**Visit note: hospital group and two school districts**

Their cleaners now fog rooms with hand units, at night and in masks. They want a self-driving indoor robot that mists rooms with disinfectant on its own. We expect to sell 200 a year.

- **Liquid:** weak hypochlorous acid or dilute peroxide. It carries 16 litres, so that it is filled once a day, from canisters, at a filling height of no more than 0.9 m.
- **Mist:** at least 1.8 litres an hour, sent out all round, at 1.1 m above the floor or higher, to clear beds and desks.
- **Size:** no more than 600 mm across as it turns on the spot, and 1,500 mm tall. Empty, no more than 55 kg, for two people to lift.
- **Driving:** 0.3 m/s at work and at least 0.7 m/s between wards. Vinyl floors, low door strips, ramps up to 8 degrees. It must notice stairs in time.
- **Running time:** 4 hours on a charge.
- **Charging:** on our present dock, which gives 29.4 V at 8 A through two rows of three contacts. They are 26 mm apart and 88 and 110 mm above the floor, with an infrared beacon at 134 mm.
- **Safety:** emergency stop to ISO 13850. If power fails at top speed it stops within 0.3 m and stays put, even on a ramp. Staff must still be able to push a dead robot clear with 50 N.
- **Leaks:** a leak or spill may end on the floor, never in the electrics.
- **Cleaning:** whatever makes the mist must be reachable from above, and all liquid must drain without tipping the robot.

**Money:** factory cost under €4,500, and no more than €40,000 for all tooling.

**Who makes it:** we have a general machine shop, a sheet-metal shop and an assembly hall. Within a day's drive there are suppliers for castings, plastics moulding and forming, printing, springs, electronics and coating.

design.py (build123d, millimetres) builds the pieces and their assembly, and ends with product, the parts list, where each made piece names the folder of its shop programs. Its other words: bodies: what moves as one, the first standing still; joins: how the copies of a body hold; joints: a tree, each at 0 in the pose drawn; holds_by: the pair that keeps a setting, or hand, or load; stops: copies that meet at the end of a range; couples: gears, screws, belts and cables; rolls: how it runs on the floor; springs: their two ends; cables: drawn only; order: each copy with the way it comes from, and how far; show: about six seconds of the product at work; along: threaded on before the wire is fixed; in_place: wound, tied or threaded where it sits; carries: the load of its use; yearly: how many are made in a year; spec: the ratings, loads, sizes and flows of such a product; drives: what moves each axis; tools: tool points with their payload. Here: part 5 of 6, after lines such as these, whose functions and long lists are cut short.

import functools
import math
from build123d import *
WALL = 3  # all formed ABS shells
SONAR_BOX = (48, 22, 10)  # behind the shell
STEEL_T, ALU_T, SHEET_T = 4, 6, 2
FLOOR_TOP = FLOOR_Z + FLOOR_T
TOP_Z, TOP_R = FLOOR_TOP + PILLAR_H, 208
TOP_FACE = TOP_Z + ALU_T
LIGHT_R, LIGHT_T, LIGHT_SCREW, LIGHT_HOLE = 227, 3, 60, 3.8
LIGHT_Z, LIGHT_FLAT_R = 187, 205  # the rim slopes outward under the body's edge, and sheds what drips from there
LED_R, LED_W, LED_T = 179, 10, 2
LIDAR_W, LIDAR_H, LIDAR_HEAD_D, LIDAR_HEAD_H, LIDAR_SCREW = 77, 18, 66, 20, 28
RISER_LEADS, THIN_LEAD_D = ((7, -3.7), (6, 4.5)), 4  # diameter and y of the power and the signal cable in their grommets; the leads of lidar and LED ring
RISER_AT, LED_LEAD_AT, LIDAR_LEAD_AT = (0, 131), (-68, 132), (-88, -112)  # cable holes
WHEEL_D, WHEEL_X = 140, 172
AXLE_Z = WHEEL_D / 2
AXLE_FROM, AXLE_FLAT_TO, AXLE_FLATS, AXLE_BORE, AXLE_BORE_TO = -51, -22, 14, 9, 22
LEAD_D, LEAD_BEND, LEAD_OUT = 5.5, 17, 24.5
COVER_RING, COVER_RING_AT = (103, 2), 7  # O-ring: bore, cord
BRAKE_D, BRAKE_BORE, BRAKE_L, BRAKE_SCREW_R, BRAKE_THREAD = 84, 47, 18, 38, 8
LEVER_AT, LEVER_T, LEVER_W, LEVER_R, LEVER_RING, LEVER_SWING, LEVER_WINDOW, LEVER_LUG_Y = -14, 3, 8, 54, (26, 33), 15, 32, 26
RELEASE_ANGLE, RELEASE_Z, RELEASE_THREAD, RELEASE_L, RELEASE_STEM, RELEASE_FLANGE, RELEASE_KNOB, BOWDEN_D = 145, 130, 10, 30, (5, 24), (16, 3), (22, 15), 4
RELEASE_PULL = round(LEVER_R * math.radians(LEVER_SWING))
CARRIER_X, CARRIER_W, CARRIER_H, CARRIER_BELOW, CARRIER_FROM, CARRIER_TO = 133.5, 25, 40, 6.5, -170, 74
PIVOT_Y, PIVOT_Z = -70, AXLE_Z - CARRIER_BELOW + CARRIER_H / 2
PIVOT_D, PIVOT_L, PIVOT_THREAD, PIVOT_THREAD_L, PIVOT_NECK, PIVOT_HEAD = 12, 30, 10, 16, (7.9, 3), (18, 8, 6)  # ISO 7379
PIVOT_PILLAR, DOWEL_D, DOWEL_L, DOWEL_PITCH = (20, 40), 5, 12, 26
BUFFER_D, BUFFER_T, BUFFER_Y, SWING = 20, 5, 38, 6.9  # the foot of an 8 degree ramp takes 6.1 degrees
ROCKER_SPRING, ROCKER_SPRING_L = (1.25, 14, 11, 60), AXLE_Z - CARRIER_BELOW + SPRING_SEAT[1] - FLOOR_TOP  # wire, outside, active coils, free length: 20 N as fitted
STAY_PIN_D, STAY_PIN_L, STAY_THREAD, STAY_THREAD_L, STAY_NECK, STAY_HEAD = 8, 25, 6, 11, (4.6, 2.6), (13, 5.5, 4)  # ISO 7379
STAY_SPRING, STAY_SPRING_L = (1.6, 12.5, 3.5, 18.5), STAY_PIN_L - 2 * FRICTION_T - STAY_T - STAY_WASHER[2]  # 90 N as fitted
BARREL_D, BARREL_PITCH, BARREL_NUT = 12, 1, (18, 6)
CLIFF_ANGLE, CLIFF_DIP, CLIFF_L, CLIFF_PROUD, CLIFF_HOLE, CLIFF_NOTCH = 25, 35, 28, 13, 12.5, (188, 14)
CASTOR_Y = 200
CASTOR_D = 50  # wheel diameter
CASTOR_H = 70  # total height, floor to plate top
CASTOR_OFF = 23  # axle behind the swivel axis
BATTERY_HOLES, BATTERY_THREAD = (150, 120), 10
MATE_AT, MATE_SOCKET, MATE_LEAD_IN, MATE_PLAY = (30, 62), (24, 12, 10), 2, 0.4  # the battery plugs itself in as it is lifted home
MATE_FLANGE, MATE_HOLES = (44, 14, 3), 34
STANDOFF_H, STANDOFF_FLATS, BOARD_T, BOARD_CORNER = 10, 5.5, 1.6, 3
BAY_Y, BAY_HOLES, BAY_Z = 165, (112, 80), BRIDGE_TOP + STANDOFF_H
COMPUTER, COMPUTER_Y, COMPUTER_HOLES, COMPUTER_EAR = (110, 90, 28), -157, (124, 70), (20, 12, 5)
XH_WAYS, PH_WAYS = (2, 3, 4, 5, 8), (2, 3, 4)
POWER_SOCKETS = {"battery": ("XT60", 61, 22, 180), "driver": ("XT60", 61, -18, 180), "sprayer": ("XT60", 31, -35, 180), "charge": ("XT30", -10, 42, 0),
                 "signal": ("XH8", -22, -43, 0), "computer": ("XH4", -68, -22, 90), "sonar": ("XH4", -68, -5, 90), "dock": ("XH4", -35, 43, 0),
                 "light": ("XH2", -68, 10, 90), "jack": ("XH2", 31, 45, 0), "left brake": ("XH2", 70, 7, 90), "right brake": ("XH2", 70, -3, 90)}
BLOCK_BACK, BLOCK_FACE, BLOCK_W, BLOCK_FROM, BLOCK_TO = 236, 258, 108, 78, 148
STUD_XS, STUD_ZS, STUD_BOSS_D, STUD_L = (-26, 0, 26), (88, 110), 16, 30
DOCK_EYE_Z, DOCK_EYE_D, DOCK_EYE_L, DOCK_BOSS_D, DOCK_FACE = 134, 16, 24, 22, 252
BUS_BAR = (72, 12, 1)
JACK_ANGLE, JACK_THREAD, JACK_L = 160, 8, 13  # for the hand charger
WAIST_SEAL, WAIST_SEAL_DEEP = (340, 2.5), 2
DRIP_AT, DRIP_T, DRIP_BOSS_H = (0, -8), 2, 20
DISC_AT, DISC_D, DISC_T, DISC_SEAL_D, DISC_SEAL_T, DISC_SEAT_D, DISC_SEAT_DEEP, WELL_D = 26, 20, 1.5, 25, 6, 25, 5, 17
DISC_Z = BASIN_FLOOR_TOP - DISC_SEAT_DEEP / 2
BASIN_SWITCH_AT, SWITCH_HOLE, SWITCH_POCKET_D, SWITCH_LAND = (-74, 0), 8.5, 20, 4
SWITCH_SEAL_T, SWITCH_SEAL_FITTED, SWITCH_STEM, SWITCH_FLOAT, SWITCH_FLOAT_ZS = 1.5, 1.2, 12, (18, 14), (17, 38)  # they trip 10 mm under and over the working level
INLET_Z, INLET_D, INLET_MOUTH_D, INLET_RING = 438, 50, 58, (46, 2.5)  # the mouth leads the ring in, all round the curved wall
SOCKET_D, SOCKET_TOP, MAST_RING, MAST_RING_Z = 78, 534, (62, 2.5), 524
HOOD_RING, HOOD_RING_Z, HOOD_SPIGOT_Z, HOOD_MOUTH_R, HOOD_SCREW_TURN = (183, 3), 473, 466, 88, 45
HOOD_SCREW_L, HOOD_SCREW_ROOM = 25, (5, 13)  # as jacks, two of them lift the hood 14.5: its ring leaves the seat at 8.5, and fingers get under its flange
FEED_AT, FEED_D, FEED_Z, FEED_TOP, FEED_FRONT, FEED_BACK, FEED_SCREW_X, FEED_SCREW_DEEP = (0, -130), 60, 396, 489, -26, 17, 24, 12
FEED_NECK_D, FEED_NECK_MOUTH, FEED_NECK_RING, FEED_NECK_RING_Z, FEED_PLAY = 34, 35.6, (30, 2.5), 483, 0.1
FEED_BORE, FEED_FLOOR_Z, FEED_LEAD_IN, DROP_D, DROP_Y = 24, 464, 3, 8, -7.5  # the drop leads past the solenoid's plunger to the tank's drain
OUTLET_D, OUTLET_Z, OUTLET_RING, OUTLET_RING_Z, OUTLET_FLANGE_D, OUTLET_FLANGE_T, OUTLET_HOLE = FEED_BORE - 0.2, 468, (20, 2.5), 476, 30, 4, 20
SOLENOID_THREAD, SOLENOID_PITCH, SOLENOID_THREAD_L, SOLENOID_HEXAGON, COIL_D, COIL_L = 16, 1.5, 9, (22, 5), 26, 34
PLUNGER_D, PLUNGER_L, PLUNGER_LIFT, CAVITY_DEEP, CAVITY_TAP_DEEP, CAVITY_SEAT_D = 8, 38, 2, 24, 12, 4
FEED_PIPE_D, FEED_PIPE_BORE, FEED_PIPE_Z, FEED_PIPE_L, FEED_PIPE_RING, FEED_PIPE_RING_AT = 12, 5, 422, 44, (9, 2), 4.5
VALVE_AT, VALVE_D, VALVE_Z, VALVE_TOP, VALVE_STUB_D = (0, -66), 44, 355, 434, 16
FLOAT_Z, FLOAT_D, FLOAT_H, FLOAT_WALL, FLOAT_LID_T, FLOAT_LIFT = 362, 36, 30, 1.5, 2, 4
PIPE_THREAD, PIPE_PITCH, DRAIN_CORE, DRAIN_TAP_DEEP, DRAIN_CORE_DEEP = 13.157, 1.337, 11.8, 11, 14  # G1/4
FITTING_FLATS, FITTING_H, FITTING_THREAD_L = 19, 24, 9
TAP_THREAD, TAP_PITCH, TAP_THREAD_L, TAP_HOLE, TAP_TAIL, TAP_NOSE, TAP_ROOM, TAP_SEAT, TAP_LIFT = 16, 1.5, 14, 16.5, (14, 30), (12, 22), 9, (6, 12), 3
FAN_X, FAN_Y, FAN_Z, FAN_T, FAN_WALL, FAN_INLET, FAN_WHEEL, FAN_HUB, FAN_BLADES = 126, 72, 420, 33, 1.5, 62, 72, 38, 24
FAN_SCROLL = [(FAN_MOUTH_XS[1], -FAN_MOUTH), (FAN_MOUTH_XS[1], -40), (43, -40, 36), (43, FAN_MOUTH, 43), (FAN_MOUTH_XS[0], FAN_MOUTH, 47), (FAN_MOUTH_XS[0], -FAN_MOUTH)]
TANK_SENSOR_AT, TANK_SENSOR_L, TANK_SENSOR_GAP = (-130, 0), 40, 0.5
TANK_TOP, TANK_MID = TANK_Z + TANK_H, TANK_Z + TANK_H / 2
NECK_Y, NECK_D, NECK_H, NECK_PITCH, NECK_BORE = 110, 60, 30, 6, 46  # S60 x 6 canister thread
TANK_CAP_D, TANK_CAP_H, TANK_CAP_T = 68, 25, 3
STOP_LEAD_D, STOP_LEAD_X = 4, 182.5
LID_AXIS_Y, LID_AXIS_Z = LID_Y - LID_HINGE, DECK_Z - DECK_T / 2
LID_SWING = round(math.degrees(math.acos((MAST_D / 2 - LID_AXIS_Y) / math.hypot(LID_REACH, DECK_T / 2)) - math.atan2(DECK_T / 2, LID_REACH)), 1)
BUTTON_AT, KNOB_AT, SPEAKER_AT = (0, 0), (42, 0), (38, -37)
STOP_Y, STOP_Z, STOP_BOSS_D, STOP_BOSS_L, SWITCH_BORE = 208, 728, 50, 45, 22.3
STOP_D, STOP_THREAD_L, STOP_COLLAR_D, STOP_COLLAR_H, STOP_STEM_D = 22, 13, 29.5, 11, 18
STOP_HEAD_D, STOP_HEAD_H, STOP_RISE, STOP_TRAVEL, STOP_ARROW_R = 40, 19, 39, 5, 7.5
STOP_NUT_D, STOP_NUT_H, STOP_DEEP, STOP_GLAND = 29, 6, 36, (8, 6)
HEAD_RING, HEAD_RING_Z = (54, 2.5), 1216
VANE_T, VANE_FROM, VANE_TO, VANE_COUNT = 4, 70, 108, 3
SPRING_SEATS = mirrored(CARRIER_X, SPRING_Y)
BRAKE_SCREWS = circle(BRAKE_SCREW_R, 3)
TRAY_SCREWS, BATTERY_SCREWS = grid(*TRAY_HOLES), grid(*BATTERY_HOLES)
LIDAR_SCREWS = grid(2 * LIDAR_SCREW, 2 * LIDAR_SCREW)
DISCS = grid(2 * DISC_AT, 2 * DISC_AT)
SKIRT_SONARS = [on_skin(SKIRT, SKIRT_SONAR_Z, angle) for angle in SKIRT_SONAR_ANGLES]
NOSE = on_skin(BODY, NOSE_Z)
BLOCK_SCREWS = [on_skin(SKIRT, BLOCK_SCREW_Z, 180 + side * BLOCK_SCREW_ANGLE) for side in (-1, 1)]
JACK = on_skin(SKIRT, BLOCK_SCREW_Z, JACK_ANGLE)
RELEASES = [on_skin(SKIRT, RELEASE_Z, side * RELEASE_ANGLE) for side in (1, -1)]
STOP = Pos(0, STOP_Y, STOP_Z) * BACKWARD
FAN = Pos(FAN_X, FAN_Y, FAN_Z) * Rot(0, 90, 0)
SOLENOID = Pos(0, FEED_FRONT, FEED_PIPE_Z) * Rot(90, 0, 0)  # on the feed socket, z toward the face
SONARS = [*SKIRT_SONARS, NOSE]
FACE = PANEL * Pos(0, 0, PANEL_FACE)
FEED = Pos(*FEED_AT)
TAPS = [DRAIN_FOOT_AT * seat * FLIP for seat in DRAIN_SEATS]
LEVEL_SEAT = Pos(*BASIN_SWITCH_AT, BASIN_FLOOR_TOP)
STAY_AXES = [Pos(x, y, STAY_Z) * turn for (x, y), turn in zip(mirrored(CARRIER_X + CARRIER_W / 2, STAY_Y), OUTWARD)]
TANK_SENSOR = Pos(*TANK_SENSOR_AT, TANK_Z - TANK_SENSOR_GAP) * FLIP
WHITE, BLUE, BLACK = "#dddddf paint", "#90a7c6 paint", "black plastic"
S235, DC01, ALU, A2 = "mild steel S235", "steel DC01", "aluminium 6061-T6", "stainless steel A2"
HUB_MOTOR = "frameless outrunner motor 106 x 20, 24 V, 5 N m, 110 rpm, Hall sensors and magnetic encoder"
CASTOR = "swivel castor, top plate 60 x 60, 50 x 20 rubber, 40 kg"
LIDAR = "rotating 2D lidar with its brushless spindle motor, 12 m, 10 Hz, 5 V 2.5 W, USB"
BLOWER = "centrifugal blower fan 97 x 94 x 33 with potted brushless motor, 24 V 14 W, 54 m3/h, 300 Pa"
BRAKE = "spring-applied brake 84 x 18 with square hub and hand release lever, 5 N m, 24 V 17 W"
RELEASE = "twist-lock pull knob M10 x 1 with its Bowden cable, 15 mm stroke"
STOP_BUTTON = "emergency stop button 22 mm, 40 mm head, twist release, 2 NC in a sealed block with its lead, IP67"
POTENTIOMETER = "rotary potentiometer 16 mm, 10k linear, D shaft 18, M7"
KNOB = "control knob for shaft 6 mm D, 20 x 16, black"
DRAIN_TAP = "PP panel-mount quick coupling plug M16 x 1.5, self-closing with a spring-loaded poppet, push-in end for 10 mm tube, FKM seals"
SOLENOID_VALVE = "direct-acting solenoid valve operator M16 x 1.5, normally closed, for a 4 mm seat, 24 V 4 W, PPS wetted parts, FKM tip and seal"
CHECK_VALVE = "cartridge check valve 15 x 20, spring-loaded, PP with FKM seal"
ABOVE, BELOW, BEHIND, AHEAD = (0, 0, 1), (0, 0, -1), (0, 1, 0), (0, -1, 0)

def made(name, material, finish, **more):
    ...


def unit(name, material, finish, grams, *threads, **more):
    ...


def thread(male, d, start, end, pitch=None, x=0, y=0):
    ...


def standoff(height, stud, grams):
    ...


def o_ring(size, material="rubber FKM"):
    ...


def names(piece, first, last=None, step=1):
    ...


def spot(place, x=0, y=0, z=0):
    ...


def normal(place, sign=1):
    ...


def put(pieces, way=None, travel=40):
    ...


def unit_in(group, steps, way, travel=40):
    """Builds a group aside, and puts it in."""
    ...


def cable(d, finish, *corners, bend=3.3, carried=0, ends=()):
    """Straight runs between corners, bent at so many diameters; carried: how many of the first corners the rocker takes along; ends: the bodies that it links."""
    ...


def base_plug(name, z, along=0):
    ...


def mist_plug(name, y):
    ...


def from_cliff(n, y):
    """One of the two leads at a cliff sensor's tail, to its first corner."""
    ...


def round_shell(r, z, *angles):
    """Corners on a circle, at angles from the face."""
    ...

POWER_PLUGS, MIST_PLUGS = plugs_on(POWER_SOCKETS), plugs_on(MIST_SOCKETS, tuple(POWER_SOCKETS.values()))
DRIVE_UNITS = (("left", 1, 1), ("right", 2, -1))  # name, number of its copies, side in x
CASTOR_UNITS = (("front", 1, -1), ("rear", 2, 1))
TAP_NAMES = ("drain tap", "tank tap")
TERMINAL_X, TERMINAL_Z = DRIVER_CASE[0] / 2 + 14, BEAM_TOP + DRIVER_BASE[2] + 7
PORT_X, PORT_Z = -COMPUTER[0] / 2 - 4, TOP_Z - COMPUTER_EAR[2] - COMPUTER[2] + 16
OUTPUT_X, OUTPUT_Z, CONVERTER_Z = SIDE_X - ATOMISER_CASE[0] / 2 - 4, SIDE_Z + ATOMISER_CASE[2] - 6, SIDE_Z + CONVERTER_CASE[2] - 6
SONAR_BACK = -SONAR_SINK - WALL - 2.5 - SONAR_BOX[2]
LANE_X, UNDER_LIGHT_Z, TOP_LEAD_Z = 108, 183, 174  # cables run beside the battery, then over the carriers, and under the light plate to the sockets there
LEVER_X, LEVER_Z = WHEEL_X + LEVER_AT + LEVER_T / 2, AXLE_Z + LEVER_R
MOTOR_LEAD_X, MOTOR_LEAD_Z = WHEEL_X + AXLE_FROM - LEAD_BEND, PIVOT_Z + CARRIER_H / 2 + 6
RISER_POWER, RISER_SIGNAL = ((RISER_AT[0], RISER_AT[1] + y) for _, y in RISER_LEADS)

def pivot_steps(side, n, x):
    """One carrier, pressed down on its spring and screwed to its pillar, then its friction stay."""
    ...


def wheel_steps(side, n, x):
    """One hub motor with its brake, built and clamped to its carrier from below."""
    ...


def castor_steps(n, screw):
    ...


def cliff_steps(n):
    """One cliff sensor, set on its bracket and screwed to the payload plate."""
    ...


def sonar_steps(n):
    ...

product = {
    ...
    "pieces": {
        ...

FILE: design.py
        **made("Feed socket", "PP", "light grey plastic",
               threads=[thread(False, PIPE_THREAD, FEED_Z, FEED_Z + DRAIN_TAP_DEEP, PIPE_PITCH, y=DROP_Y),
                        {"male": False, "d": SOLENOID_THREAD, "pitch": SOLENOID_PITCH, "from": spot(SOLENOID), "to": spot(SOLENOID, z=-CAVITY_TAP_DEEP)}]),
        **made("Feed pipe", "PP", "light grey plastic"),
        **made("Opener pin", "PP", "white plastic"),
        **made("Intake grille", "PA12", WHITE),
        **made("Air filter", "foam", "black rubber"),
        **made("Eye gasket", "foam", "black rubber"),
        **made("Drain bracket", "stainless steel 316", "stainless steel"),
        **made("Drip ring", "ABS", "#90a7c6 plastic"),

        "Stator core": unit(HUB_MOTOR, "laminated silicon steel", "steel", 520),
        "Stator winding": unit(HUB_MOTOR, "copper", "copper", 290),
        "Hall board": unit(HUB_MOTOR, "FR4", "green", 9),
        "Magnet ring": unit(HUB_MOTOR, "steel ring with neodymium magnets", "nickel", 235),
        "Encoder ring": unit("encoder magnet ring 50 x 44 x 3, 64 poles", "bonded ferrite", "dark grey plastic", 5),
        "Tyre": unit("solid polyurethane tyre 140 x 39, bore 120", "TPU", "black rubber", 185),
        "Cover bearing inner ring": {"bought": "BEARING 6003"},
        "Cover bearing outer ring": {"bought": "BEARING 6003"},
        "Rim bearing inner ring": {"bought": "BEARING 6002"},
        "Rim bearing outer ring": {"bought": "BEARING 6002"},
        "Lead potting": unit("neutral-cure silicone potting compound, 3 ml", "silicone", "black rubber", 3.5),
        "Shaft seal": unit("rotary shaft seal 17 x 30 x 7, type A, nbr", "rubber", "black rubber", 7.4),
        "Cover O-ring": o_ring(COVER_RING, "rubber NBR"),
        "Brake body": unit(BRAKE, "steel", "zinc steel", 370, *[thread(False, 4, AXLE_FLAT_TO, AXLE_FLAT_TO + BRAKE_THREAD, x=x, y=y) for x, y in BRAKE_SCREWS]),
        "Brake disc": unit(BRAKE, "steel with friction linings", "dark grey plastic", 30),
        "Brake lever": unit(BRAKE, "steel", "zinc steel", 35),
        "Release bush": unit(RELEASE, "brass", "nickel", 14, thread(True, RELEASE_THREAD, -RELEASE_THREAD, 0, 1)),
        "Release knob": unit(RELEASE, "PA6", "red plastic", 7),
        "Stay pin": unit("shoulder screw 8 x 25, M6, ISO 7379, 12.9", "alloy steel", "blackened steel", 17, thread(True, STAY_THREAD, -STAY_NECK[1], -STAY_THREAD_L)),
        "Friction washer": unit("friction washer 22 x 8.1 x 4, resin-bonded brake lining, 0.35 on steel", "phenolic laminate", "dark grey plastic", 2.4),
        "Bush": unit("flanged plain bush 12 x 14 x 12, flange 20, plastic", "filled pa6 with solid lubricant", "dark grey plastic", 0.9),
        "Pivot screw": unit("shoulder screw 12 x 30, M10, ISO 7379, 12.9", "alloy steel", "blackened steel", 49, thread(True, PIVOT_THREAD, -PIVOT_NECK[1], -PIVOT_THREAD_L)),
        "Dowel": {"bought": f"ISO2338 {DOWEL_D}x{DOWEL_L}"},
        "Castor plate": unit(CASTOR, "zinc steel", "blackened steel", 86),
        "Castor fork": unit(CASTOR, "zinc steel", "blackened steel", 93),
        "Castor wheel": unit(CASTOR, "rubber", "black rubber", 33),
        "Battery": unit("lithium-ion battery pack 7S 25.9 V 35 Ah, 40 A, with protection board, thermistor, terminal fuse and blind-mate socket", "steel case, 18650 cells", "blue plastic", 6500,
                        *[thread(False, 5, 0, BATTERY_THREAD, x=x, y=y) for x, y in BATTERY_SCREWS]),
        "Battery plug": unit("blind-mate battery plug, two poles, 40 A, floating 1 mm in its flange", "PA6", BLACK, 22),
        "Wheel driver": unit("two-channel brushless servo driver 24 V, 2 x 15 A peak, CAN", "aluminium", "black anodised aluminium", 420),
        "Computer": unit("fanless navigation computer 12 V 15 W with inertial sensor, Wi-Fi, USB, RS-485 and CAN", "aluminium", "dark grey paint", 480),
        "Lidar base": unit(LIDAR, "ABS", BLACK, 125, *[thread(False, 3, 0, 6, x=x, y=y) for x, y in LIDAR_SCREWS]),
        "Lidar head": unit(LIDAR, "ABS", BLACK, 65),
        "Sonar": unit("ultrasonic range sensor, sender and receiver 14 mm, 40 kHz, 12 V 0.3 W, RS-485", "ABS", BLACK, 18),
        "Cliff sensor": unit("infrared time-of-flight range sensor M12 x 28, 12 V 0.2 W, RS-485", "brass", "nickel", 14, thread(True, BARREL_D, 0, CLIFF_L, BARREL_PITCH)),
        "Tank sensor": unit("capacitive level sensor M12 x 40, 8 mm, 12 V 0.1 W, NPN, IP67", "PBT-GF30", "grey plastic", 12, thread(True, BARREL_D, 0, TANK_SENSOR_L, BARREL_PITCH)),
        "Sonar sleeve": unit("rubber sleeve for a 14 mm ultrasonic transducer, 17 mm hole, 3 mm panel", "rubber", "black rubber", 1, flexible=True),
        "LED strip": unit("self-adhesive LED ring 368 x 10, 12 V 7 W, ice blue", "FR4", "#d6f7f7 plastic", 30),
        "Dock eye": unit("infrared docking receiver 16 mm, 5 V 0.1 W", "PC", BLACK, 8),
        "Charging jack": {"bought": "JACK 5.5x2.1"},
        "Charging stud": unit("carriage bolt M5 x 30, DIN 603, brass, nickel plated", "brass", "nickel", 7, thread(True, 5, -STUD_L, -12)),
        **{f"Plug {kind}": unit(f"{family} board socket with its plug, {amps} A", "PA6", finish, grams) for kind, family, amps, finish, grams in (
            ("XT60", "XT60 two-pole", 30, "yellow plastic", 7), ("XT30", "XT30 two-pole", 15, "yellow plastic", 2),
            *[(f"XH{n}", f"JST XH {n}-way", 3, "white plastic", round((n + 1) / 6, 1)) for n in XH_WAYS],
            *[(f"PH{n}", f"JST PH {n}-way", 2, "white plastic", (n + 1) / 10) for n in PH_WAYS])},
        "Top grommet": unit("split rubber sealing grommet for a 30 mm hole, one 4 mm cable, 6 mm panel", "rubber EPDM", "black rubber", 9, flexible=True),
        **{name: unit(f"split rubber sealing grommet for a 30 mm hole, a 7 and a 6 mm cable, {plate} mm panel", "rubber EPDM", "black rubber", grams, flexible=True)
           for name, plate, grams in (("Base grommet", ALU_T, 8.5), ("Light grommet", LIGHT_T, 6.5), ("Riser grommet", STEEL_T, 7))},
        "Seam sealant": unit("one-part polyurethane adhesive sealant, 2 ml", "polyurethane", "white plastic", 2),
        "Lead sealant": unit("one-part polyurethane adhesive sealant, 2 ml", "polyurethane", "white plastic", 2),
        "Strainer": unit("PP filler basket strainer 40 x 100, rim 45, with grip bar, 0.1 mm mesh", "PP", "white plastic", 10),
        "Outlet seal": o_ring(OUTLET_RING),
        "Check valve cage": unit(CHECK_VALVE, "PP", "white plastic", 1.2),
        "Check valve poppet": unit(CHECK_VALVE, "PP", "white plastic", 0.3),
        "Check valve spring": unit(CHECK_VALVE, "stainless steel 316", "stainless steel", 0.2),
        "Solenoid coil": unit(SOLENOID_VALVE, "PPS-GF40", BLACK, 65, thread(True, SOLENOID_THREAD, -SOLENOID_THREAD_L, 0, SOLENOID_PITCH)),
        "Solenoid plunger": unit(SOLENOID_VALVE, "PPS-GF40", BLACK, 11),
        "Duckbill": unit("FKM duckbill valve for a 14 mm pipe, opens at 3 mbar", "rubber FKM", "black rubber", 2.5),
        "Drain seal": unit("FKM flat seal 13.2 x 19 x 1.5, for G1/4", "rubber FKM", "black rubber", 0.4),
        "Valve ball": unit("FKM ball 6 mm, 60 Shore A", "rubber FKM", "black rubber", 0.2),
        "Lid pin": unit("slotted spring pin ISO 8752 2 x 16, stainless", A2, "stainless steel", 0.24, flexible=True),
        "Atomiser driver": unit("four-channel ultrasonic atomiser driver 1.7 MHz, 24 V 120 W, with heat sink", "aluminium", "aluminium", 620),
        "Converter": unit("potted buck-boost converter, 18 to 36 V in, 24 V 8 A out", "aluminium", "aluminium", 480),
        "Piezo disc": unit("glass-faced piezo atomiser disc 20 mm, 1.7 MHz, 30 W, with a plug on a short lead", "ceramic", "nickel", 3),
        "Disc seal": unit("FKM mounting ring for a 20 mm atomiser disc", "rubber FKM", "black rubber", 2.5),
        "Level switch": unit("PP float level switch M8, two floats, reed contacts 0.5 A, with a socket in its stem", "PP", "white plastic", 12, thread(True, 8, -SWITCH_STEM, 0)),
        "Switch seal": unit("FKM flat seal 8 x 16 x 1.5", "rubber FKM", "black rubber", 0.4),
        "Fan frame": unit(BLOWER, "PBT-GF30", BLACK, 110),
        "Fan rotor": unit(BLOWER, "PBT-GF30", "dark grey plastic", 70),
        "Drain fitting": unit("PP push-in fitting G1/4, 10 mm tube, straight, FKM seal", "PP", "white plastic", 6, thread(True, PIPE_THREAD, -FITTING_THREAD_L, 0, PIPE_PITCH)),
        "Drain pipe": unit("soft polyethylene tube 10 x 7, 150 long", "LDPE", "white plastic", 5.6),
        "Tank drain pipe": unit("soft polyethylene tube 10 x 7, 425 long", "LDPE", "white plastic", 16),
        "Drain tap body": unit(DRAIN_TAP, "PP", "white plastic", 5, thread(True, TAP_THREAD, -TAP_THREAD_L, 0, TAP_PITCH)),
        "Drain tap poppet": unit(DRAIN_TAP, "PP", "white plastic", 0.3),
        "Drain plug": unit("rubber blanking plug for a 30 mm hole, 3 mm panel", "rubber EPDM", "white plastic", 5, flexible=True),
        "Tank cap": unit("vented canister cap S60 x 6", "HDPE", "blue plastic", 22, thread(False, NECK_D, TANK_CAP_T - TANK_CAP_H, 0, NECK_PITCH)),
        "Stop button body": unit(STOP_BUTTON, "PA6", BLACK, 14, thread(True, STOP_D, -STOP_THREAD_L, -0.5, 1.5)),
        "Stop button head": unit(STOP_BUTTON, "PA6", "red plastic", 14),
        "Stop button nut": unit(STOP_BUTTON, "PA6", "grey plastic", 4, thread(False, STOP_D, -WALL - STOP_NUT_H, -WALL, 1.5)),
        "Stop button contacts": unit(STOP_BUTTON, "PA6", "grey plastic", 28),
        "Power switch": unit("latching vandal-proof power switch 22 mm, 36 V 3 A", "stainless steel 304", "stainless steel", 32, thread(True, 22, -16, -0.5, 1.5)),
        "Switch nut": unit("fixing ring M22 x 1.5 for panel switches", "PA6", "grey plastic", 2, thread(False, 22, -5, 0, 1.5)),
        "Potentiometer body": unit(POTENTIOMETER, "zinc steel", "zinc steel", 6.5, thread(True, 7, -1, 5, 0.75)),
        "Potentiometer shaft": unit(POTENTIOMETER, "aluminium", "aluminium", 1.6),
        "Potentiometer nut": unit(POTENTIOMETER, "brass", "nickel", 0.8, thread(False, 7, 0, 2.5, 0.75)),
        "Mist knob": unit(KNOB, "ABS", BLACK, 3),
        "Mist knob mark": unit(KNOB, "ABS", "white plastic", 0.003),
        "Speaker": unit("full-range loudspeaker 40 x 40 x 19, 8 ohm, 3 W", "zinc steel", "black paint", 38),
        "Hood O-ring": o_ring(HOOD_RING),
        "Waist O-ring": o_ring(WAIST_SEAL, "rubber EPDM"),
        "Duct O-ring": o_ring(INLET_RING),
        "Feed O-ring": o_ring(FEED_PIPE_RING),
        "Socket O-ring": o_ring(FEED_NECK_RING),
        "Mast O-ring": o_ring(MAST_RING),
        "Head O-ring": o_ring(HEAD_RING),
        "Board standoff": standoff(STANDOFF_H, STEEL_T, 2),
        "Light standoff": standoff(LIGHT_Z - TOP_FACE, ALU_T, 4.4),
        "Tray standoff": standoff(DRIP_BOSS_H, STEEL_T, 4.2),
        "Deck screw": {"bought": "ISO10642 M4x12", "material": A2, "finish": BLUE},
        "Rivet nut": unit("blind rivet nut M4, flat head, sheet 0.5-3, steel", "zinc steel", "zinc steel", 1.4, thread(False, 4, -5.5, -10)),
        # Screws that end in metal go in with medium thread-locker, which also seals those in the tank plate; pipe threads with PTFE tape.
        **{name: {"bought": size, "material": A2} for name, size in {
            "Bridge screw": "ISO10642 M5x10", "Castor screw": "ISO7380 M6x14", "Floor screw": "ISO7380 M6x16", "Top screw": "ISO7380 M6x16", "Post screw": "ISO7380 M6x16",
            "Front castor screw": "ISO10642 M6x16", "Pivot pillar screw": "ISO10642 M6x16", "Beam screw": "ISO7380 M6x16", "Brake screw": "ISO10642 M4x10",
            "Column screw": "ISO7380 M6x16", "Cap screw": "ISO4762 M5x20", "Cover screw": "ISO4762 M3x10", "Battery screw": "ISO10642 M5x12", "Driver screw": "ISO7380 M3x8",
            "Board screw": "ISO7380 M3x6", "Computer screw": "ISO7380 M3x10", "Lidar screw": "ISO7380 M3x10", "Skirt screw": "ISO7380 M4x10", "Light screw": "ISO7380 M3x8",
            "Block screw": "TAPPING 3.5x13", "Tray screw": "ISO7380 M3x6", "Tank plate screw": "ISO10642 M6x18", "Basin screw": "ISO10642 M5x20", "Hood screw": f"ISO10642 M4x{HOOD_SCREW_L}",
            "Duct screw": "ISO10642 M4x12", "Fan screw": "ISO4762 M4x25", "Waist screw": "ISO4762 M4x14", "Panel screw": "ISO7380 M4x14", "Bracket screw": "ISO7380 M4x8",
            "Glide screw": "ISO4762 M5x16", "Battery tray screw": "ISO10642 M5x10", "Battery plug screw": "ISO7380 M3x8", "Speaker screw": "ISO7380 M3x10",
            "Speaker nut": "ISO10511 M3", "Castor nut": "ISO7040 M6", "Stud nut": "ISO7040 M5", "Level switch nut": "ISO4035 M8", "Sensor nut": "ISO4035 M12x1",
            "Jack nut": "ISO4035 M8x1", "Release nut": "ISO4035 M10x1", "Drain tap nut": "ISO4035 M16x1.5", "Spring screw": "ISO4762 M6x8", "Stay screw": "ISO7380 M5x8",
            "Stay washer": "ISO7089 M8", "Foot screw": "ISO7380 M4x6", "Feed screw": "ISO10642 M4x16", "Grille screw": "ISO7380 M4x14"}.items()},
        "Clamp screw": {"bought": "TAPPING 3.5x13", "material": "stainless steel A4"},
        "Duct insert": {"bought": "INSERT M4x6"},
        "Deck insert": {"bought": "INSERT M4x6"},
    },
    "bodies": {
        "frame": ["Floor plate-1"],
        "rocker": ["Rocker beam-1", "Castor plate-1", "Wheel driver-1",
                   *[f"{piece}-{n}" for n in (1, 2) for piece in ("Carrier", "Axle cap", "Axle", "Lead potting", "Stator core", "Stator winding", "Hall board", "Cover bearing inner ring",
                                                                  "Rim bearing inner ring", "Brake plate", "Brake body", "Stay pin", "Stay washer", "Stay spring")],
                   *[copy for piece in ("Bush", "Friction washer", "Beam screw", "Front castor screw", "Castor nut", "Driver screw") for copy in names(piece, 1, 4)],
                   *names("Cap screw", 1, 8), *names("Brake screw", 1, 6)],
        **{f"{side} rotor": [*[f"{piece}-{n}" for piece in ("Wheel rim", "Wheel cover", "Tyre", "Magnet ring", "Encoder ring", "Cover bearing outer ring", "Rim bearing outer ring",
                                                            "Shaft seal", "Cover O-ring", "Brake disc")], *names("Cover screw", 6 * n - 5, 6 * n)] for side, n, _ in DRIVE_UNITS},
        **{f"{end} fork": [f"Castor fork-{n}"] for end, n, _ in CASTOR_UNITS},
        **{f"{end} roller": [f"Castor wheel-{n}"] for end, n, _ in CASTOR_UNITS},
        **{f"{side} brake lever": [f"Brake lever-{n}"] for side, n, _ in DRIVE_UNITS},
        **{f"{side} release knob": [f"Release knob-{n}"] for side, n, _ in DRIVE_UNITS},
        "lidar head": ["Lidar head-1"],
        "fan rotor": ["Fan rotor-1"],
        "float": ["Float cup-1", "Float lid-1", "Valve ball-1"],
        "lid": ["Lid-1", *names("Lid pin", 1, 2)],
        "stop head": ["Stop button head-1"],
        "knob": ["Potentiometer shaft-1", "Mist knob-1", "Mist knob mark-1"],
        "plunger": ["Solenoid plunger-1"],
        **{f"{tap} poppet": [f"Drain tap poppet-{n}"] for n, tap in enumerate(TAP_NAMES, 1)},
    },
    "joins": [
        *[[buffer, seat, "glue"] for buffer, seat in zip(names("Buffer", 1, 4), ("Floor plate-1", "Floor plate-1", *names("Stop post", 1, 2)))],
        *[[f"{piece}-{k + 1}", f"{seat}-{k // 2 + 1}", "press"] for piece, seat in (("Bush", "Carrier"), ("Dowel", "Pivot pillar")) for k in range(4)],
        # The bearings' inner rings stand still and are only a push fit between the axle's shoulders
        *[[f"{piece}-{n}", f"{seat}-{n}", how] for n in (1, 2) for piece, seat, how in (
            ("Stator core", "Axle", "glue"), ("Lead potting", "Axle", "glue"), ("Cover bearing inner ring", "Axle", "press"), ("Rim bearing inner ring", "Axle", "press"),
            ("Cover bearing outer ring", "Wheel cover", "press"), ("Rim bearing outer ring", "Wheel rim", "press"), ("Shaft seal", "Wheel cover", "press"),
            ("Magnet ring", "Wheel rim", "glue"), ("Encoder ring", "Wheel cover", "glue"), ("Tyre", "Wheel rim", "glue"))],
        *[[plug, "Power board-1", "solder"] for plug in POWER_PLUGS],
        *[[plug, "Mist board-1", "solder"] for plug in MIST_PLUGS],
        ["LED strip-1", "Top plate-1", "glue"],

        *[[f"{name} grommet-1", f"{plate} plate-1", "press"] for name, plate in (("Base", "Top"), ("Light", "Light"), ("Riser", "Payload"))],
        *[[f"Sonar-{k // 2 + 1}", f"Sonar sleeve-{k + 1}", "press"] for k in range(8)],
        ["Dock eye-1", "Charging block-1", "glue"],
        ["Basin wall-1", "Basin floor-1", "weld"],
        ["Overflow pipe-1", "Basin floor-1", "weld"],
        ["Duckbill-1", "Overflow pipe-1", "press"],
        ["Down pipe-1", "Drip tray-1", "weld"],
        ["Spill pipe-1", "Tank plate-1", "glue"],
        *[[piece, "Hood-1", "weld"] for piece in ("Tank peg-1", *names("Baffle post", 1, 3))],
        *[[post, "Baffle-1", "weld"] for post in names("Baffle post", 1, 3)],
        ["Feed pipe-1", "Basin wall-1", "weld"],
        ["Opener pin-1", "Feed socket-1", "press"],
        ["Float pin-1", "Valve body-1", "press"],
        ["Float lid-1", "Float cup-1", "weld"],
        ["Valve ball-1", "Float lid-1", "press"],
        *[[insert, "Air duct-1", "press"] for insert in names("Duct insert", 1, 4)],  # knurled, and melted in
        ["Eye gasket-1", "Intake grille-1", "glue"],
        ["Air filter-1", "Intake grille-1", "press"],
        # A collet grips each end of the tubes
        *[[pipe, f"{end}-{n}", "press"] for n, pipe in enumerate(("Drain pipe-1", "Tank drain pipe-1"), 1) for end in ("Drain fitting", "Drain tap body")],
        ["Check valve cage-1", "Tank outlet-1", "press"],
        ["Strainer-1", "Filler neck-1", "rests"],
        *[[piece, "Tank-1", "weld"] for piece in ("Tank outlet-1", "Filler neck-1", "Tank handle-1")],
        ["Tank-1", "Hood-1", "rests"],
        *[[sealant, "Waist ring-1", "glue"] for sealant in ("Seam sealant-1", "Lead sealant-1")],
        *[[piece, half, "glue"] for piece in ("Seam strip-1", "Seam strip-2", "Waist ring-1", "Deck ledge-1") for half in ("Front shell-1", "Rear shell-1")],
        *[[insert, "Deck ledge-1", "press"] for insert in names("Deck insert", 1, 4)],  # knurled, and melted in
        *[[nut, "Rear shell-1", "crimp"] for nut in names("Rivet nut", 1, 6)],
        ["Lid bezel-1", "Deck-1", "glue"],
        *[[pin, "Lid-1", "press"] for pin in names("Lid pin", 1, 2)],
        ["Mist knob-1", "Potentiometer shaft-1", "press"],
        *[["Mast-1", ring, "press"] for ring in ("Mast O-ring-1", "Head O-ring-1")],  # only the rings' friction: mast and head pull out by hand
        ["Head cone-1", "Head collar-1", "glue"],
        ["Drip ring-1", "Head dome-1", "glue"],
        *[[vane, half, "glue"] for vane in names("Head vane", 1, VANE_COUNT) for half in ("Head cone-1", "Head dome-1")],
    ],
    "joints": [
        {"name": "rocker", "type": "hinge", "on": "frame", "moves": "rocker", "at": [CARRIER_X, PIVOT_Y, PIVOT_Z], "axis": [1, 0, 0], "range": [-SWING, SWING], "holds_by": "load"},
        *[{"name": f"{side} wheel", "type": "hinge", "on": "rocker", "moves": f"{side} rotor", "at": [x * WHEEL_X, 0, AXLE_Z], "axis": [1, 0, 0]} for side, _, x in DRIVE_UNITS],
        *[joint for end, _, y in CASTOR_UNITS for joint in (
            {"name": f"{end} swivel", "type": "hinge", "on": "rocker" if y < 0 else "frame", "moves": f"{end} fork", "at": [0, y * CASTOR_Y, CASTOR_H], "axis": [0, 0, 1]},
            {"name": f"{end} castor", "type": "hinge", "on": f"{end} fork", "moves": f"{end} roller", "at": [0, y * CASTOR_Y + CASTOR_OFF, CASTOR_D / 2], "axis": [1, 0, 0]})],
        *[joint for side, n, x in DRIVE_UNITS for joint in (
            {"name": f"{side} release", "type": "slide", "on": "frame", "moves": f"{side} release knob", "at": spot(RELEASES[n - 1]), "axis": normal(RELEASES[n - 1]),
             "range": [0, RELEASE_PULL], "holds_by": [f"Release knob-{n}", f"Release bush-{n}"]},
            {"name": f"{side} brake lever", "type": "hinge", "on": "rocker", "moves": f"{side} brake lever", "at": [x * LEVER_X, 0, AXLE_Z], "axis": [-1, 0, 0], "range": [0, LEVER_SWING]})],
        {"name": "lidar", "type": "hinge", "on": "frame", "moves": "lidar head", "at": [0, 0, TOP_FACE + LIDAR_H], "axis": [0, 0, 1]},
        {"name": "fan", "type": "hinge", "on": "frame", "moves": "fan rotor", "at": [FAN_X, FAN_Y, FAN_Z], "axis": [1, 0, 0]},
        {"name": "float valve", "type": "slide", "on": "frame", "moves": "float", "at": [*VALVE_AT, FLOAT_Z], "axis": [0, 0, 1], "range": [0, FLOAT_LIFT], "holds_by": "load"},
        {"name": "fill lid", "type": "hinge", "on": "frame", "moves": "lid", "at": [0, LID_AXIS_Y, LID_AXIS_Z], "axis": [1, 0, 0], "range": [0, LID_SWING], "holds_by": "hand"},
        {"name": "stop button", "type": "slide", "on": "frame", "moves": "stop head", "at": spot(STOP), "axis": normal(STOP, -1), "range": [0, STOP_TRAVEL]},
        {"name": "mist knob", "type": "hinge", "on": "frame", "moves": "knob", "at": spot(FACE, *KNOB_AT), "axis": normal(FACE, -1), "range": [0, 300]},
        {"name": "feed valve", "type": "slide", "on": "frame", "moves": "plunger", "at": spot(FEED * SOLENOID), "axis": normal(SOLENOID), "range": [0, PLUNGER_LIFT]},
        *[{"name": name, "type": "slide", "on": "frame", "moves": f"{name} poppet", "at": spot(tap), "axis": normal(tap, -1), "range": [0, TAP_LIFT]} for name, tap in zip(TAP_NAMES, TAPS)],
    ],
    "stops": [
        {"joint": "rocker", "at": -SWING, "between": ["Carrier-1", "Buffer-1"]},
        {"joint": "rocker", "at": SWING, "between": ["Carrier-1", "Buffer-3"]},
        {"joint": "float valve", "at": 0, "between": ["Float cup-1", "Float pin-1"]},
        {"joint": "float valve", "at": FLOAT_LIFT, "between": ["Valve ball-1", "Valve body-1"]},
        *[{"joint": name, "at": lift, "between": [f"Drain tap poppet-{n}", f"Drain tap body-{n}"]} for n, name in enumerate(TAP_NAMES, 1) for lift in (0, TAP_LIFT)],
        {"joint": "fill lid", "at": 0, "between": ["Lid-1", "Lid bezel-1"]},
        {"joint": "fill lid", "at": LID_SWING, "between": ["Lid-1", "Mast-1"]},
    ],
    "couples": [{"follows": f"{side} brake lever", "drive": f"{side} release", "ratio": LEVER_SWING / RELEASE_PULL, "cable": True} for side, _, _ in DRIVE_UNITS],
    "springs": [spring for n, seat, axis in zip((1, 2), SPRING_SEATS, STAY_AXES) for spring in (
        {"copy": f"Rocker spring-{n}", "from": ["frame", [*seat, FLOOR_TOP]], "to": ["rocker", [*seat, FLOOR_TOP + ROCKER_SPRING_L]]},
        {"copy": f"Stay spring-{n}", "from": ["rocker", spot(axis, z=STAY_PIN_L - STAY_SPRING_L)], "to": ["rocker", spot(axis, z=STAY_PIN_L)]})],
    "rolls": {"along": [0, -1, 0], "wheels": [*[[f"{side} wheel", f"Tyre-{n}"] for side, n, _ in DRIVE_UNITS], *[[f"{end} castor", f"Castor wheel-{n}"] for end, n, _ in CASTOR_UNITS]]},
    "drives": [
        *[{"joint": f"{side} wheel", "by": [f"Stator core-{n}", f"Magnet ring-{n}"], "rated": 5, "peak": 10, "speed": 660, "brake": True} for side, n, _ in DRIVE_UNITS],
        {"joint": "lidar", "by": ["Lidar base-1", "Lidar head-1"], "rated": 0.01, "peak": 0.02, "speed": 3600, "brake": False},
        {"joint": "fan", "by": ["Fan frame-1", "Fan rotor-1"], "rated": 0.02, "peak": 0.04, "speed": 24000, "brake": False},
        {"joint": "feed valve", "by": ["Solenoid coil-1", "Solenoid plunger-1"], "rated": 4, "peak": 4, "speed": 100, "brake": False},
    ],
    "tools": [{"on": "Tank-1", "at": [0, 0, TANK_MID], "payload_kg": 16}],
    # Rails
    #   VBAT    battery, 21 to 29.4 V, 40 A, fused at its terminal; fuse F1, 20 A, on the power board.
    #           The dock charges it at 8 A through two Schottky diodes, the hand charger at 2 A through one, both behind fuse F3, 15 A:
    #           a flat or switched-off robot charges, and studs and jack are never live from inside. R22 holds the studs down off the dock.
    #   ON      VBAT through fuse F2, 3 A, and the power switch: 12 V converter and both contacts of the stop button.
    #   VMID    VBAT through relay K1, whose coil runs through the stop button's first contact: brakes, 1.4 A, fuse F4.
    #   VDRIVE  VMID through relay K2, whose coil runs through the second contact: wheel driver 12 A, converter 7 A.
    #           It is precharged through 24 ohms before K2 shuts. The controller reads VMID and VDRIVE at each start, and so finds a welded relay.
    #   V24     buck-boost converter, 24 V 8 A, from VDRIVE: mist board, atomiser driver 5 A, blower 0.6 A, solenoid valve 0.2 A.
    #   +12V    step-down converter on the power board, 3 A: computer 1.3 A, LED ring 0.6 A, sonars, cliff sensors and tank sensor 0.2 A.
    #   +5V     one regulator on each board, 0.3 A: controllers, dock eye, mist knob, speaker.
    # Loads and inputs
    #   hub motors     wheel driver, 5 A rated and 10 A peak each; phases, Hall sensors and encoder share one cable through the axle.
    #   brakes         a MOSFET each on the power board, pulsed to 24 V to release and to 12 V to stay off. Without power they hold:
    #                  stop button, power switch, fuse or a flat battery halt the full robot in 0.23 m from top speed on the level.
    #                  With both release knobs out it is pushed by hand, at about 20 N. The driver tries each brake at every start, and won't run while one is released.
    #   wheel driver   VDRIVE by the driver cable; CAN from the computer. Its current limit ends a push against an obstacle.
    #   lidar          USB port of the computer, 5 V 0.5 A.
    #   sonars, cliff sensors   RS-485 and 12 V: the skirt's sonars are chained from the power board; the cliff sensors, and then the nose, from the mist board.
    #   dock eye, LED ring, charging studs, charging jack   power board, one cable each.
    #   piezo discs    atomiser driver, 30 W and about 0.5 L/h each; a MOSFET on the mist board switches its supply.
    #   blower, speaker   a MOSFET each on the mist board.
    #   solenoid valve    a MOSFET on the mist board, whose gate the high float pulls down. Off, stopped, flat or on the dock, the feed is shut.
    #   level switch (low and high), tank sensor, mist knob   inputs of the mist board's controller.
    #   stop button, power switch   through the mist board and the signal cable to the power board.
    # Leads are tied to pillars, columns and the shell. Those that cross to the rocker have 30 mm of slack; those to beam, bridge, shell and panel have 150 mm spare,
    # and the last two are plugged in through the hatch. All are drawn taut and without ties
    "cables": [
        cable(7, "red rubber", *base_plug("battery", TOP_Z - 9), (MATE_AT[0], 110, TOP_Z - 9), (MATE_AT[0], MATE_AT[1] + MATE_FLANGE[1] / 2, TOP_Z - 9)),
        cable(7, "red rubber", (TERMINAL_X, 15 - BAY_Y, TERMINAL_Z), (96, 15 - BAY_Y, TERMINAL_Z), (104, -128, 134), (130, -96, 134), (130, -36, 134), (LANE_X, 10, 134),
              (LANE_X, BAY_Y + POWER_SOCKETS["driver"][2], 134), *base_plug("driver", 134)[::-1], carried=2),
        *[cable(LEAD_D, "black rubber", (x * (WHEEL_X + LEAD_OUT), 0, AXLE_Z + 23), (x * (WHEEL_X + LEAD_OUT), 0, AXLE_Z), (x * MOTOR_LEAD_X, 0, AXLE_Z), (x * MOTOR_LEAD_X, 0, MOTOR_LEAD_Z),
                (x * CARRIER_X, -35, MOTOR_LEAD_Z), (x * CARRIER_X, -140, MOTOR_LEAD_Z), (x * 108, -166, MOTOR_LEAD_Z), (x * 85, -15 - BAY_Y, TERMINAL_Z),
                (x * TERMINAL_X, -15 - BAY_Y, TERMINAL_Z), bend=LEAD_BEND / LEAD_D, carried=9) for _, _, x in DRIVE_UNITS],
        *[cable(3, "black rubber", (x * 153, 0, AXLE_Z + BRAKE_D / 2), (x * 153, 0, 134), (x * 153, 108, z), (x * 100, BAY_Y + POWER_SOCKETS[f"{side} brake"][2], z),
                *base_plug(f"{side} brake", z)[::-1], carried=2) for (side, _, x), z in zip(DRIVE_UNITS, (144, 144))],
        *[cable(BOWDEN_D, "black plastic", (x * LEVER_X, LEVER_W / 2, LEVER_Z), (x * LEVER_X, 50, LEVER_Z), (x * LEVER_X, 112, 114), spot(RELEASES[n - 1], z=-58),
                spot(RELEASES[n - 1], z=-RELEASE_STEM[1]), bend=6.5, carried=2, ends=(f"{side} brake lever", f"{side} release knob")) for side, n, x in DRIVE_UNITS],
        cable(5, "grey plastic", *base_plug("computer", 136), (-LANE_X, 115, 136), (-LANE_X, 10, 136), (-130, -36, 136), (-130, COMPUTER_Y, PORT_Z), (PORT_X, COMPUTER_Y, PORT_Z)),
        cable(4, "grey plastic", (-TERMINAL_X, 15 - BAY_Y, TERMINAL_Z), (-84, 15 - BAY_Y, TERMINAL_Z), (-84, COMPUTER_Y - 28, PORT_Z), (PORT_X, COMPUTER_Y - 28, PORT_Z), carried=2),
        cable(THIN_LEAD_D, "black rubber", (-LIDAR_W / 2, -15, TOP_LEAD_Z), (LIDAR_LEAD_AT[0], -15, TOP_LEAD_Z), (*LIDAR_LEAD_AT, UNDER_LIGHT_Z), (*LIDAR_LEAD_AT, PORT_Z),
              (PORT_X, COMPUTER_Y + 28, PORT_Z)),
        cable(THIN_LEAD_D, "white plastic", *base_plug("light", 122), (-58, 152, 128), (*LED_LEAD_AT, 146), (*LED_LEAD_AT, UNDER_LIGHT_Z), (-32, LED_R, TOP_LEAD_Z), (-5, LED_R, TOP_LEAD_Z - 1)),
        cable(3.5, "grey plastic", *base_plug("sonar", 112), (-110, 150, 112), (-163, 115, 150), (-163, -85, 150), spot(SONARS[0], -45, 0, -13),
              spot(SONARS[0], -SONAR_BOX[0] / 2, 0, -13)),
        *[cable(3.5, "grey plastic", spot(here, SONAR_BOX[0] / 2, 0, -13), spot(here, 37, 0, -13), spot(here, 37, 48, -22), spot(following, -37, 48, -22), spot(following, -37, 0, -13),
                spot(following, -SONAR_BOX[0] / 2, 0, -13)) for here, following in zip(SKIRT_SONARS, SKIRT_SONARS[1:])],
        cable(3, "red rubber", *base_plug("charge", 120, 2.5), (13, BLOCK_BACK - BUS_BAR[2], STUD_ZS[1] + 3)),
        cable(3, "black rubber", *base_plug("charge", 118, -2.5), (-13, 228, 118), (-13, 226, 96), (-13, BLOCK_BACK - BUS_BAR[2], STUD_ZS[0])),
        cable(3, "black rubber", *base_plug("jack", 112), spot(JACK, z=-28), spot(JACK, z=-JACK_L)),
        cable(3.5, "grey plastic", *base_plug("dock", DOCK_EYE_Z), (0, BAY_Y + POWER_SOCKETS["dock"][2], DOCK_EYE_Z), (0, DOCK_FACE - DOCK_EYE_L, DOCK_EYE_Z)),
        cable(RISER_LEADS[0][0], "black rubber", *base_plug("sprayer", 122), (*RISER_POWER, 146), (*RISER_POWER, 266), (-95, -9, CONVERTER_Z), (-OUTPUT_X, -9, CONVERTER_Z)),
        cable(6, "black rubber", *mist_plug("supply", 168), (-42, 168, 290), (-100, 9, CONVERTER_Z + 12), (-OUTPUT_X, 9, CONVERTER_Z)),
        cable(RISER_LEADS[1][0], "black rubber", *base_plug("signal", 108), (*RISER_SIGNAL, 135), (*RISER_SIGNAL, 270), (-62, 158, 330), *mist_plug("signal", 158)[::-1]),
        cable(5, "red rubber", *mist_plug("atomiser", 165), (34, 165, OUTPUT_Z), (100, 36, OUTPUT_Z), (OUTPUT_X, 36, OUTPUT_Z)),
        *[cable(3, "white plastic", (x, y, DISC_Z - DISC_T / 2), (x, y, z), (100, port, OUTPUT_Z), (OUTPUT_X, port, OUTPUT_Z))
          for (x, y), z, port in zip(DISCS, (300, 300, 280, 280), (18, -18, 0, -36))],
        cable(2.5, "black rubber", *mist_plug("fan", 148), (75, 140, 350), (125, 125, 350), (140, FAN_Y, 350), spot(FAN, FAN_SCROLL[2][0], 0, 140 - FAN_X)),
        cable(3, "black rubber", *mist_plug("feed", 146), (0, 146, 445), (-62, 144, 445), *round_shell(172, 410, 222, 245, 270, 295, 318), spot(FEED * SOLENOID, -45, 0, COIL_L / 2),
              spot(FEED * SOLENOID, -COIL_D / 2 - 6, 0, COIL_L / 2)),
        cable(3, "black rubber", *mist_plug("basin", 148), (-28, 148, 305), (*BASIN_SWITCH_AT, 305), spot(LEVEL_SEAT, z=SWITCH_SEAL_FITTED - SWITCH_STEM)),
        cable(3, "black rubber", *mist_plug("tank", 150), (-70, 146, 360), (-90, 90, 371), (*TANK_SENSOR_AT, 420), spot(TANK_SENSOR, z=TANK_SENSOR_L)),
        cable(3, "grey plastic", *mist_plug("sonar", 152), (62, 140, 290), *from_cliff(1, -2)[::-1]),
        cable(3, "grey plastic", *from_cliff(1, 2), (0, 152, 250), *from_cliff(2, -2)[::-1]),
        cable(3, "grey plastic", *from_cliff(2, 2), *round_shell(178, 300, 215, 240, 270, 300, 325), *from_cliff(3, -2)[::-1]),
        cable(3, "grey plastic", *from_cliff(3, 2), *from_cliff(4, -2)[::-1]),
        cable(3, "grey plastic", *from_cliff(4, 2), (60, -142, 290), spot(NOSE, z=-45), spot(NOSE, z=SONAR_BACK)),
        cable(STOP_LEAD_D, "yellow plastic", *mist_plug("stop", 158), *round_shell(178, 450, 220, 245), (-STOP_LEAD_X, 0, 460), (-STOP_LEAD_X, 0, 498), (-163, 0, 600), (-165, 0, 690),
              *round_shell(176, STOP_Z, 250, 225, 200), spot(STOP, -STOP_COLLAR_D / 2 - STOP_GLAND[1], 0, STOP_GLAND[0] / 2 + 1 - STOP_DEEP)),
        cable(3.5, "grey plastic", *mist_plug("power", 150), spot(FACE, BUTTON_AT[0] + 4, 0, -50), spot(FACE, BUTTON_AT[0] + 4, 0, -37)),
        cable(3.5, "grey plastic", *mist_plug("knob", 168), spot(FACE, KNOB_AT[0] + 13, 0, -20), spot(FACE, KNOB_AT[0] + 13, 0, -6)),
        cable(2.5, "black rubber", *mist_plug("speaker", 180), spot(FACE, 24, 0, -25), spot(FACE, 24, SPEAKER_AT[1] + 7, -28), spot(FACE, SPEAKER_AT[0] - 8, SPEAKER_AT[1], -SHEET_T - 19)),
    ],
    "order": [
        put("Floor plate-1"),
        put(names("Buffer", 1, 2), ABOVE, 20),
        *[step for side, n, x in DRIVE_UNITS for step in pivot_steps(side, n, x)],
        put(names("Pillar", 1, 2), ABOVE),
        put(names("Floor screw", 1, 2), BELOW, 25),
        *unit_in("top plate", [
            put("Top plate-1"), put([*names("Top grommet", 1, 2), "Base grommet-1"], ABOVE, 20), put(names("Slot post", 1, 4), ABOVE), put(names("Post screw", 1, 4), BELOW, 25),
            put(names("Stop post", 1, 2), BELOW), put(names("Top screw", 5, 6), ABOVE, 25), put(names("Buffer", 3, 4), BELOW, 20),
            put("Battery plug-1", BELOW), put(names("Battery plug screw", 1, 2), BELOW, 30),
            put(["Lidar base-1", "Lidar head-1"], ABOVE), put(names("Lidar screw", 1, 4), BELOW, 20),
            put("LED strip-1", ABOVE, 60), put(names("Light standoff", 1, 4), ABOVE, 20)], ABOVE, 60),
        put(names("Top screw", 1, 4), ABOVE, 25),
        *unit_in("skirt", [
            put("Skirt-1"), *[step for n in (1, 2, 3) for step in sonar_steps(n)], put("Charging jack-1", normal(JACK), 20), put("Jack nut-1", normal(JACK, -1), 20),
            *[step for n, place in enumerate(RELEASES, 1) for step in (put([f"Release bush-{n}", f"Release knob-{n}"], normal(place)), put(f"Release nut-{n}", normal(place, -1)))],
            *unit_in("charging block", [put("Charging block-1"), put(names("Charging stud", 1, 6), BEHIND), put(names("Bus bar", 1, 2), AHEAD, 20),
                                        put(names("Stud nut", 1, 6), AHEAD, 20), put("Dock eye-1", BEHIND)], AHEAD),
            *[put(f"Block screw-{k + 1}", normal(place), 20) for k, place in enumerate(BLOCK_SCREWS)]], ABOVE, 190),
        put(names("Skirt screw", 1, 6), ABOVE, 20),
        put("Light plate-1", ABOVE),
        put("Light grommet-1", ABOVE, 20),
        put(names("Light screw", 1, 4), ABOVE, 20),
        *[step for side, n, x in DRIVE_UNITS for step in wheel_steps(side, n, x)],
        put("Computer-1", BELOW, 130),
        put(names("Computer screw", 1, 4), BELOW, 20),
        *unit_in("beam", [put("Rocker beam-1"), *castor_steps(1, "Front castor screw"), put("Wheel driver-1", ABOVE), put(names("Driver screw", 1, 4), ABOVE, 20)], BELOW, 90),
        put(names("Beam screw", 1, 4), BELOW, 20),
        *unit_in("bridge", [put("Castor bridge-1"), *castor_steps(2, "Castor screw"), put(names("Board standoff", 1, 4), ABOVE, 20),
                            *unit_in("power board", [put("Power board-1"), put(POWER_PLUGS, ABOVE, 20)], ABOVE), put(names("Board screw", 1, 4), ABOVE, 20)], BELOW, 90),
        put(names("Bridge screw", 1, 4), BELOW, 20),
        put(names("Glide", 1, 4), BELOW),
        put(names("Glide screw", 1, 4), BELOW),
        *unit_in("payload plate", [put("Payload plate-1"), put("Riser grommet-1", ABOVE, 20), put(names("Column", 1, 4), ABOVE), put(names("Column screw", 1, 4), BELOW, 25)], ABOVE),
        put(names("Post screw", 5, 8), ABOVE, 25),
        *[step for n in range(1, 5) for step in cliff_steps(n)],
        put("Drain bracket-1", ABOVE),
        put(names("Foot screw", 9, 10), ABOVE, 20),
        put([*names("Board standoff", 5, 12), "Tray standoff-1"], ABOVE, 20),
        put(["Atomiser driver-1", "Converter-1"], ABOVE),
        put(names("Board screw", 5, 12), ABOVE, 20),
        *unit_in("drip tray", [put("Drip tray-1"), put("Down pipe-1", BELOW, 20)], ABOVE, 280),
        put("Tray screw-1", ABOVE, 20),
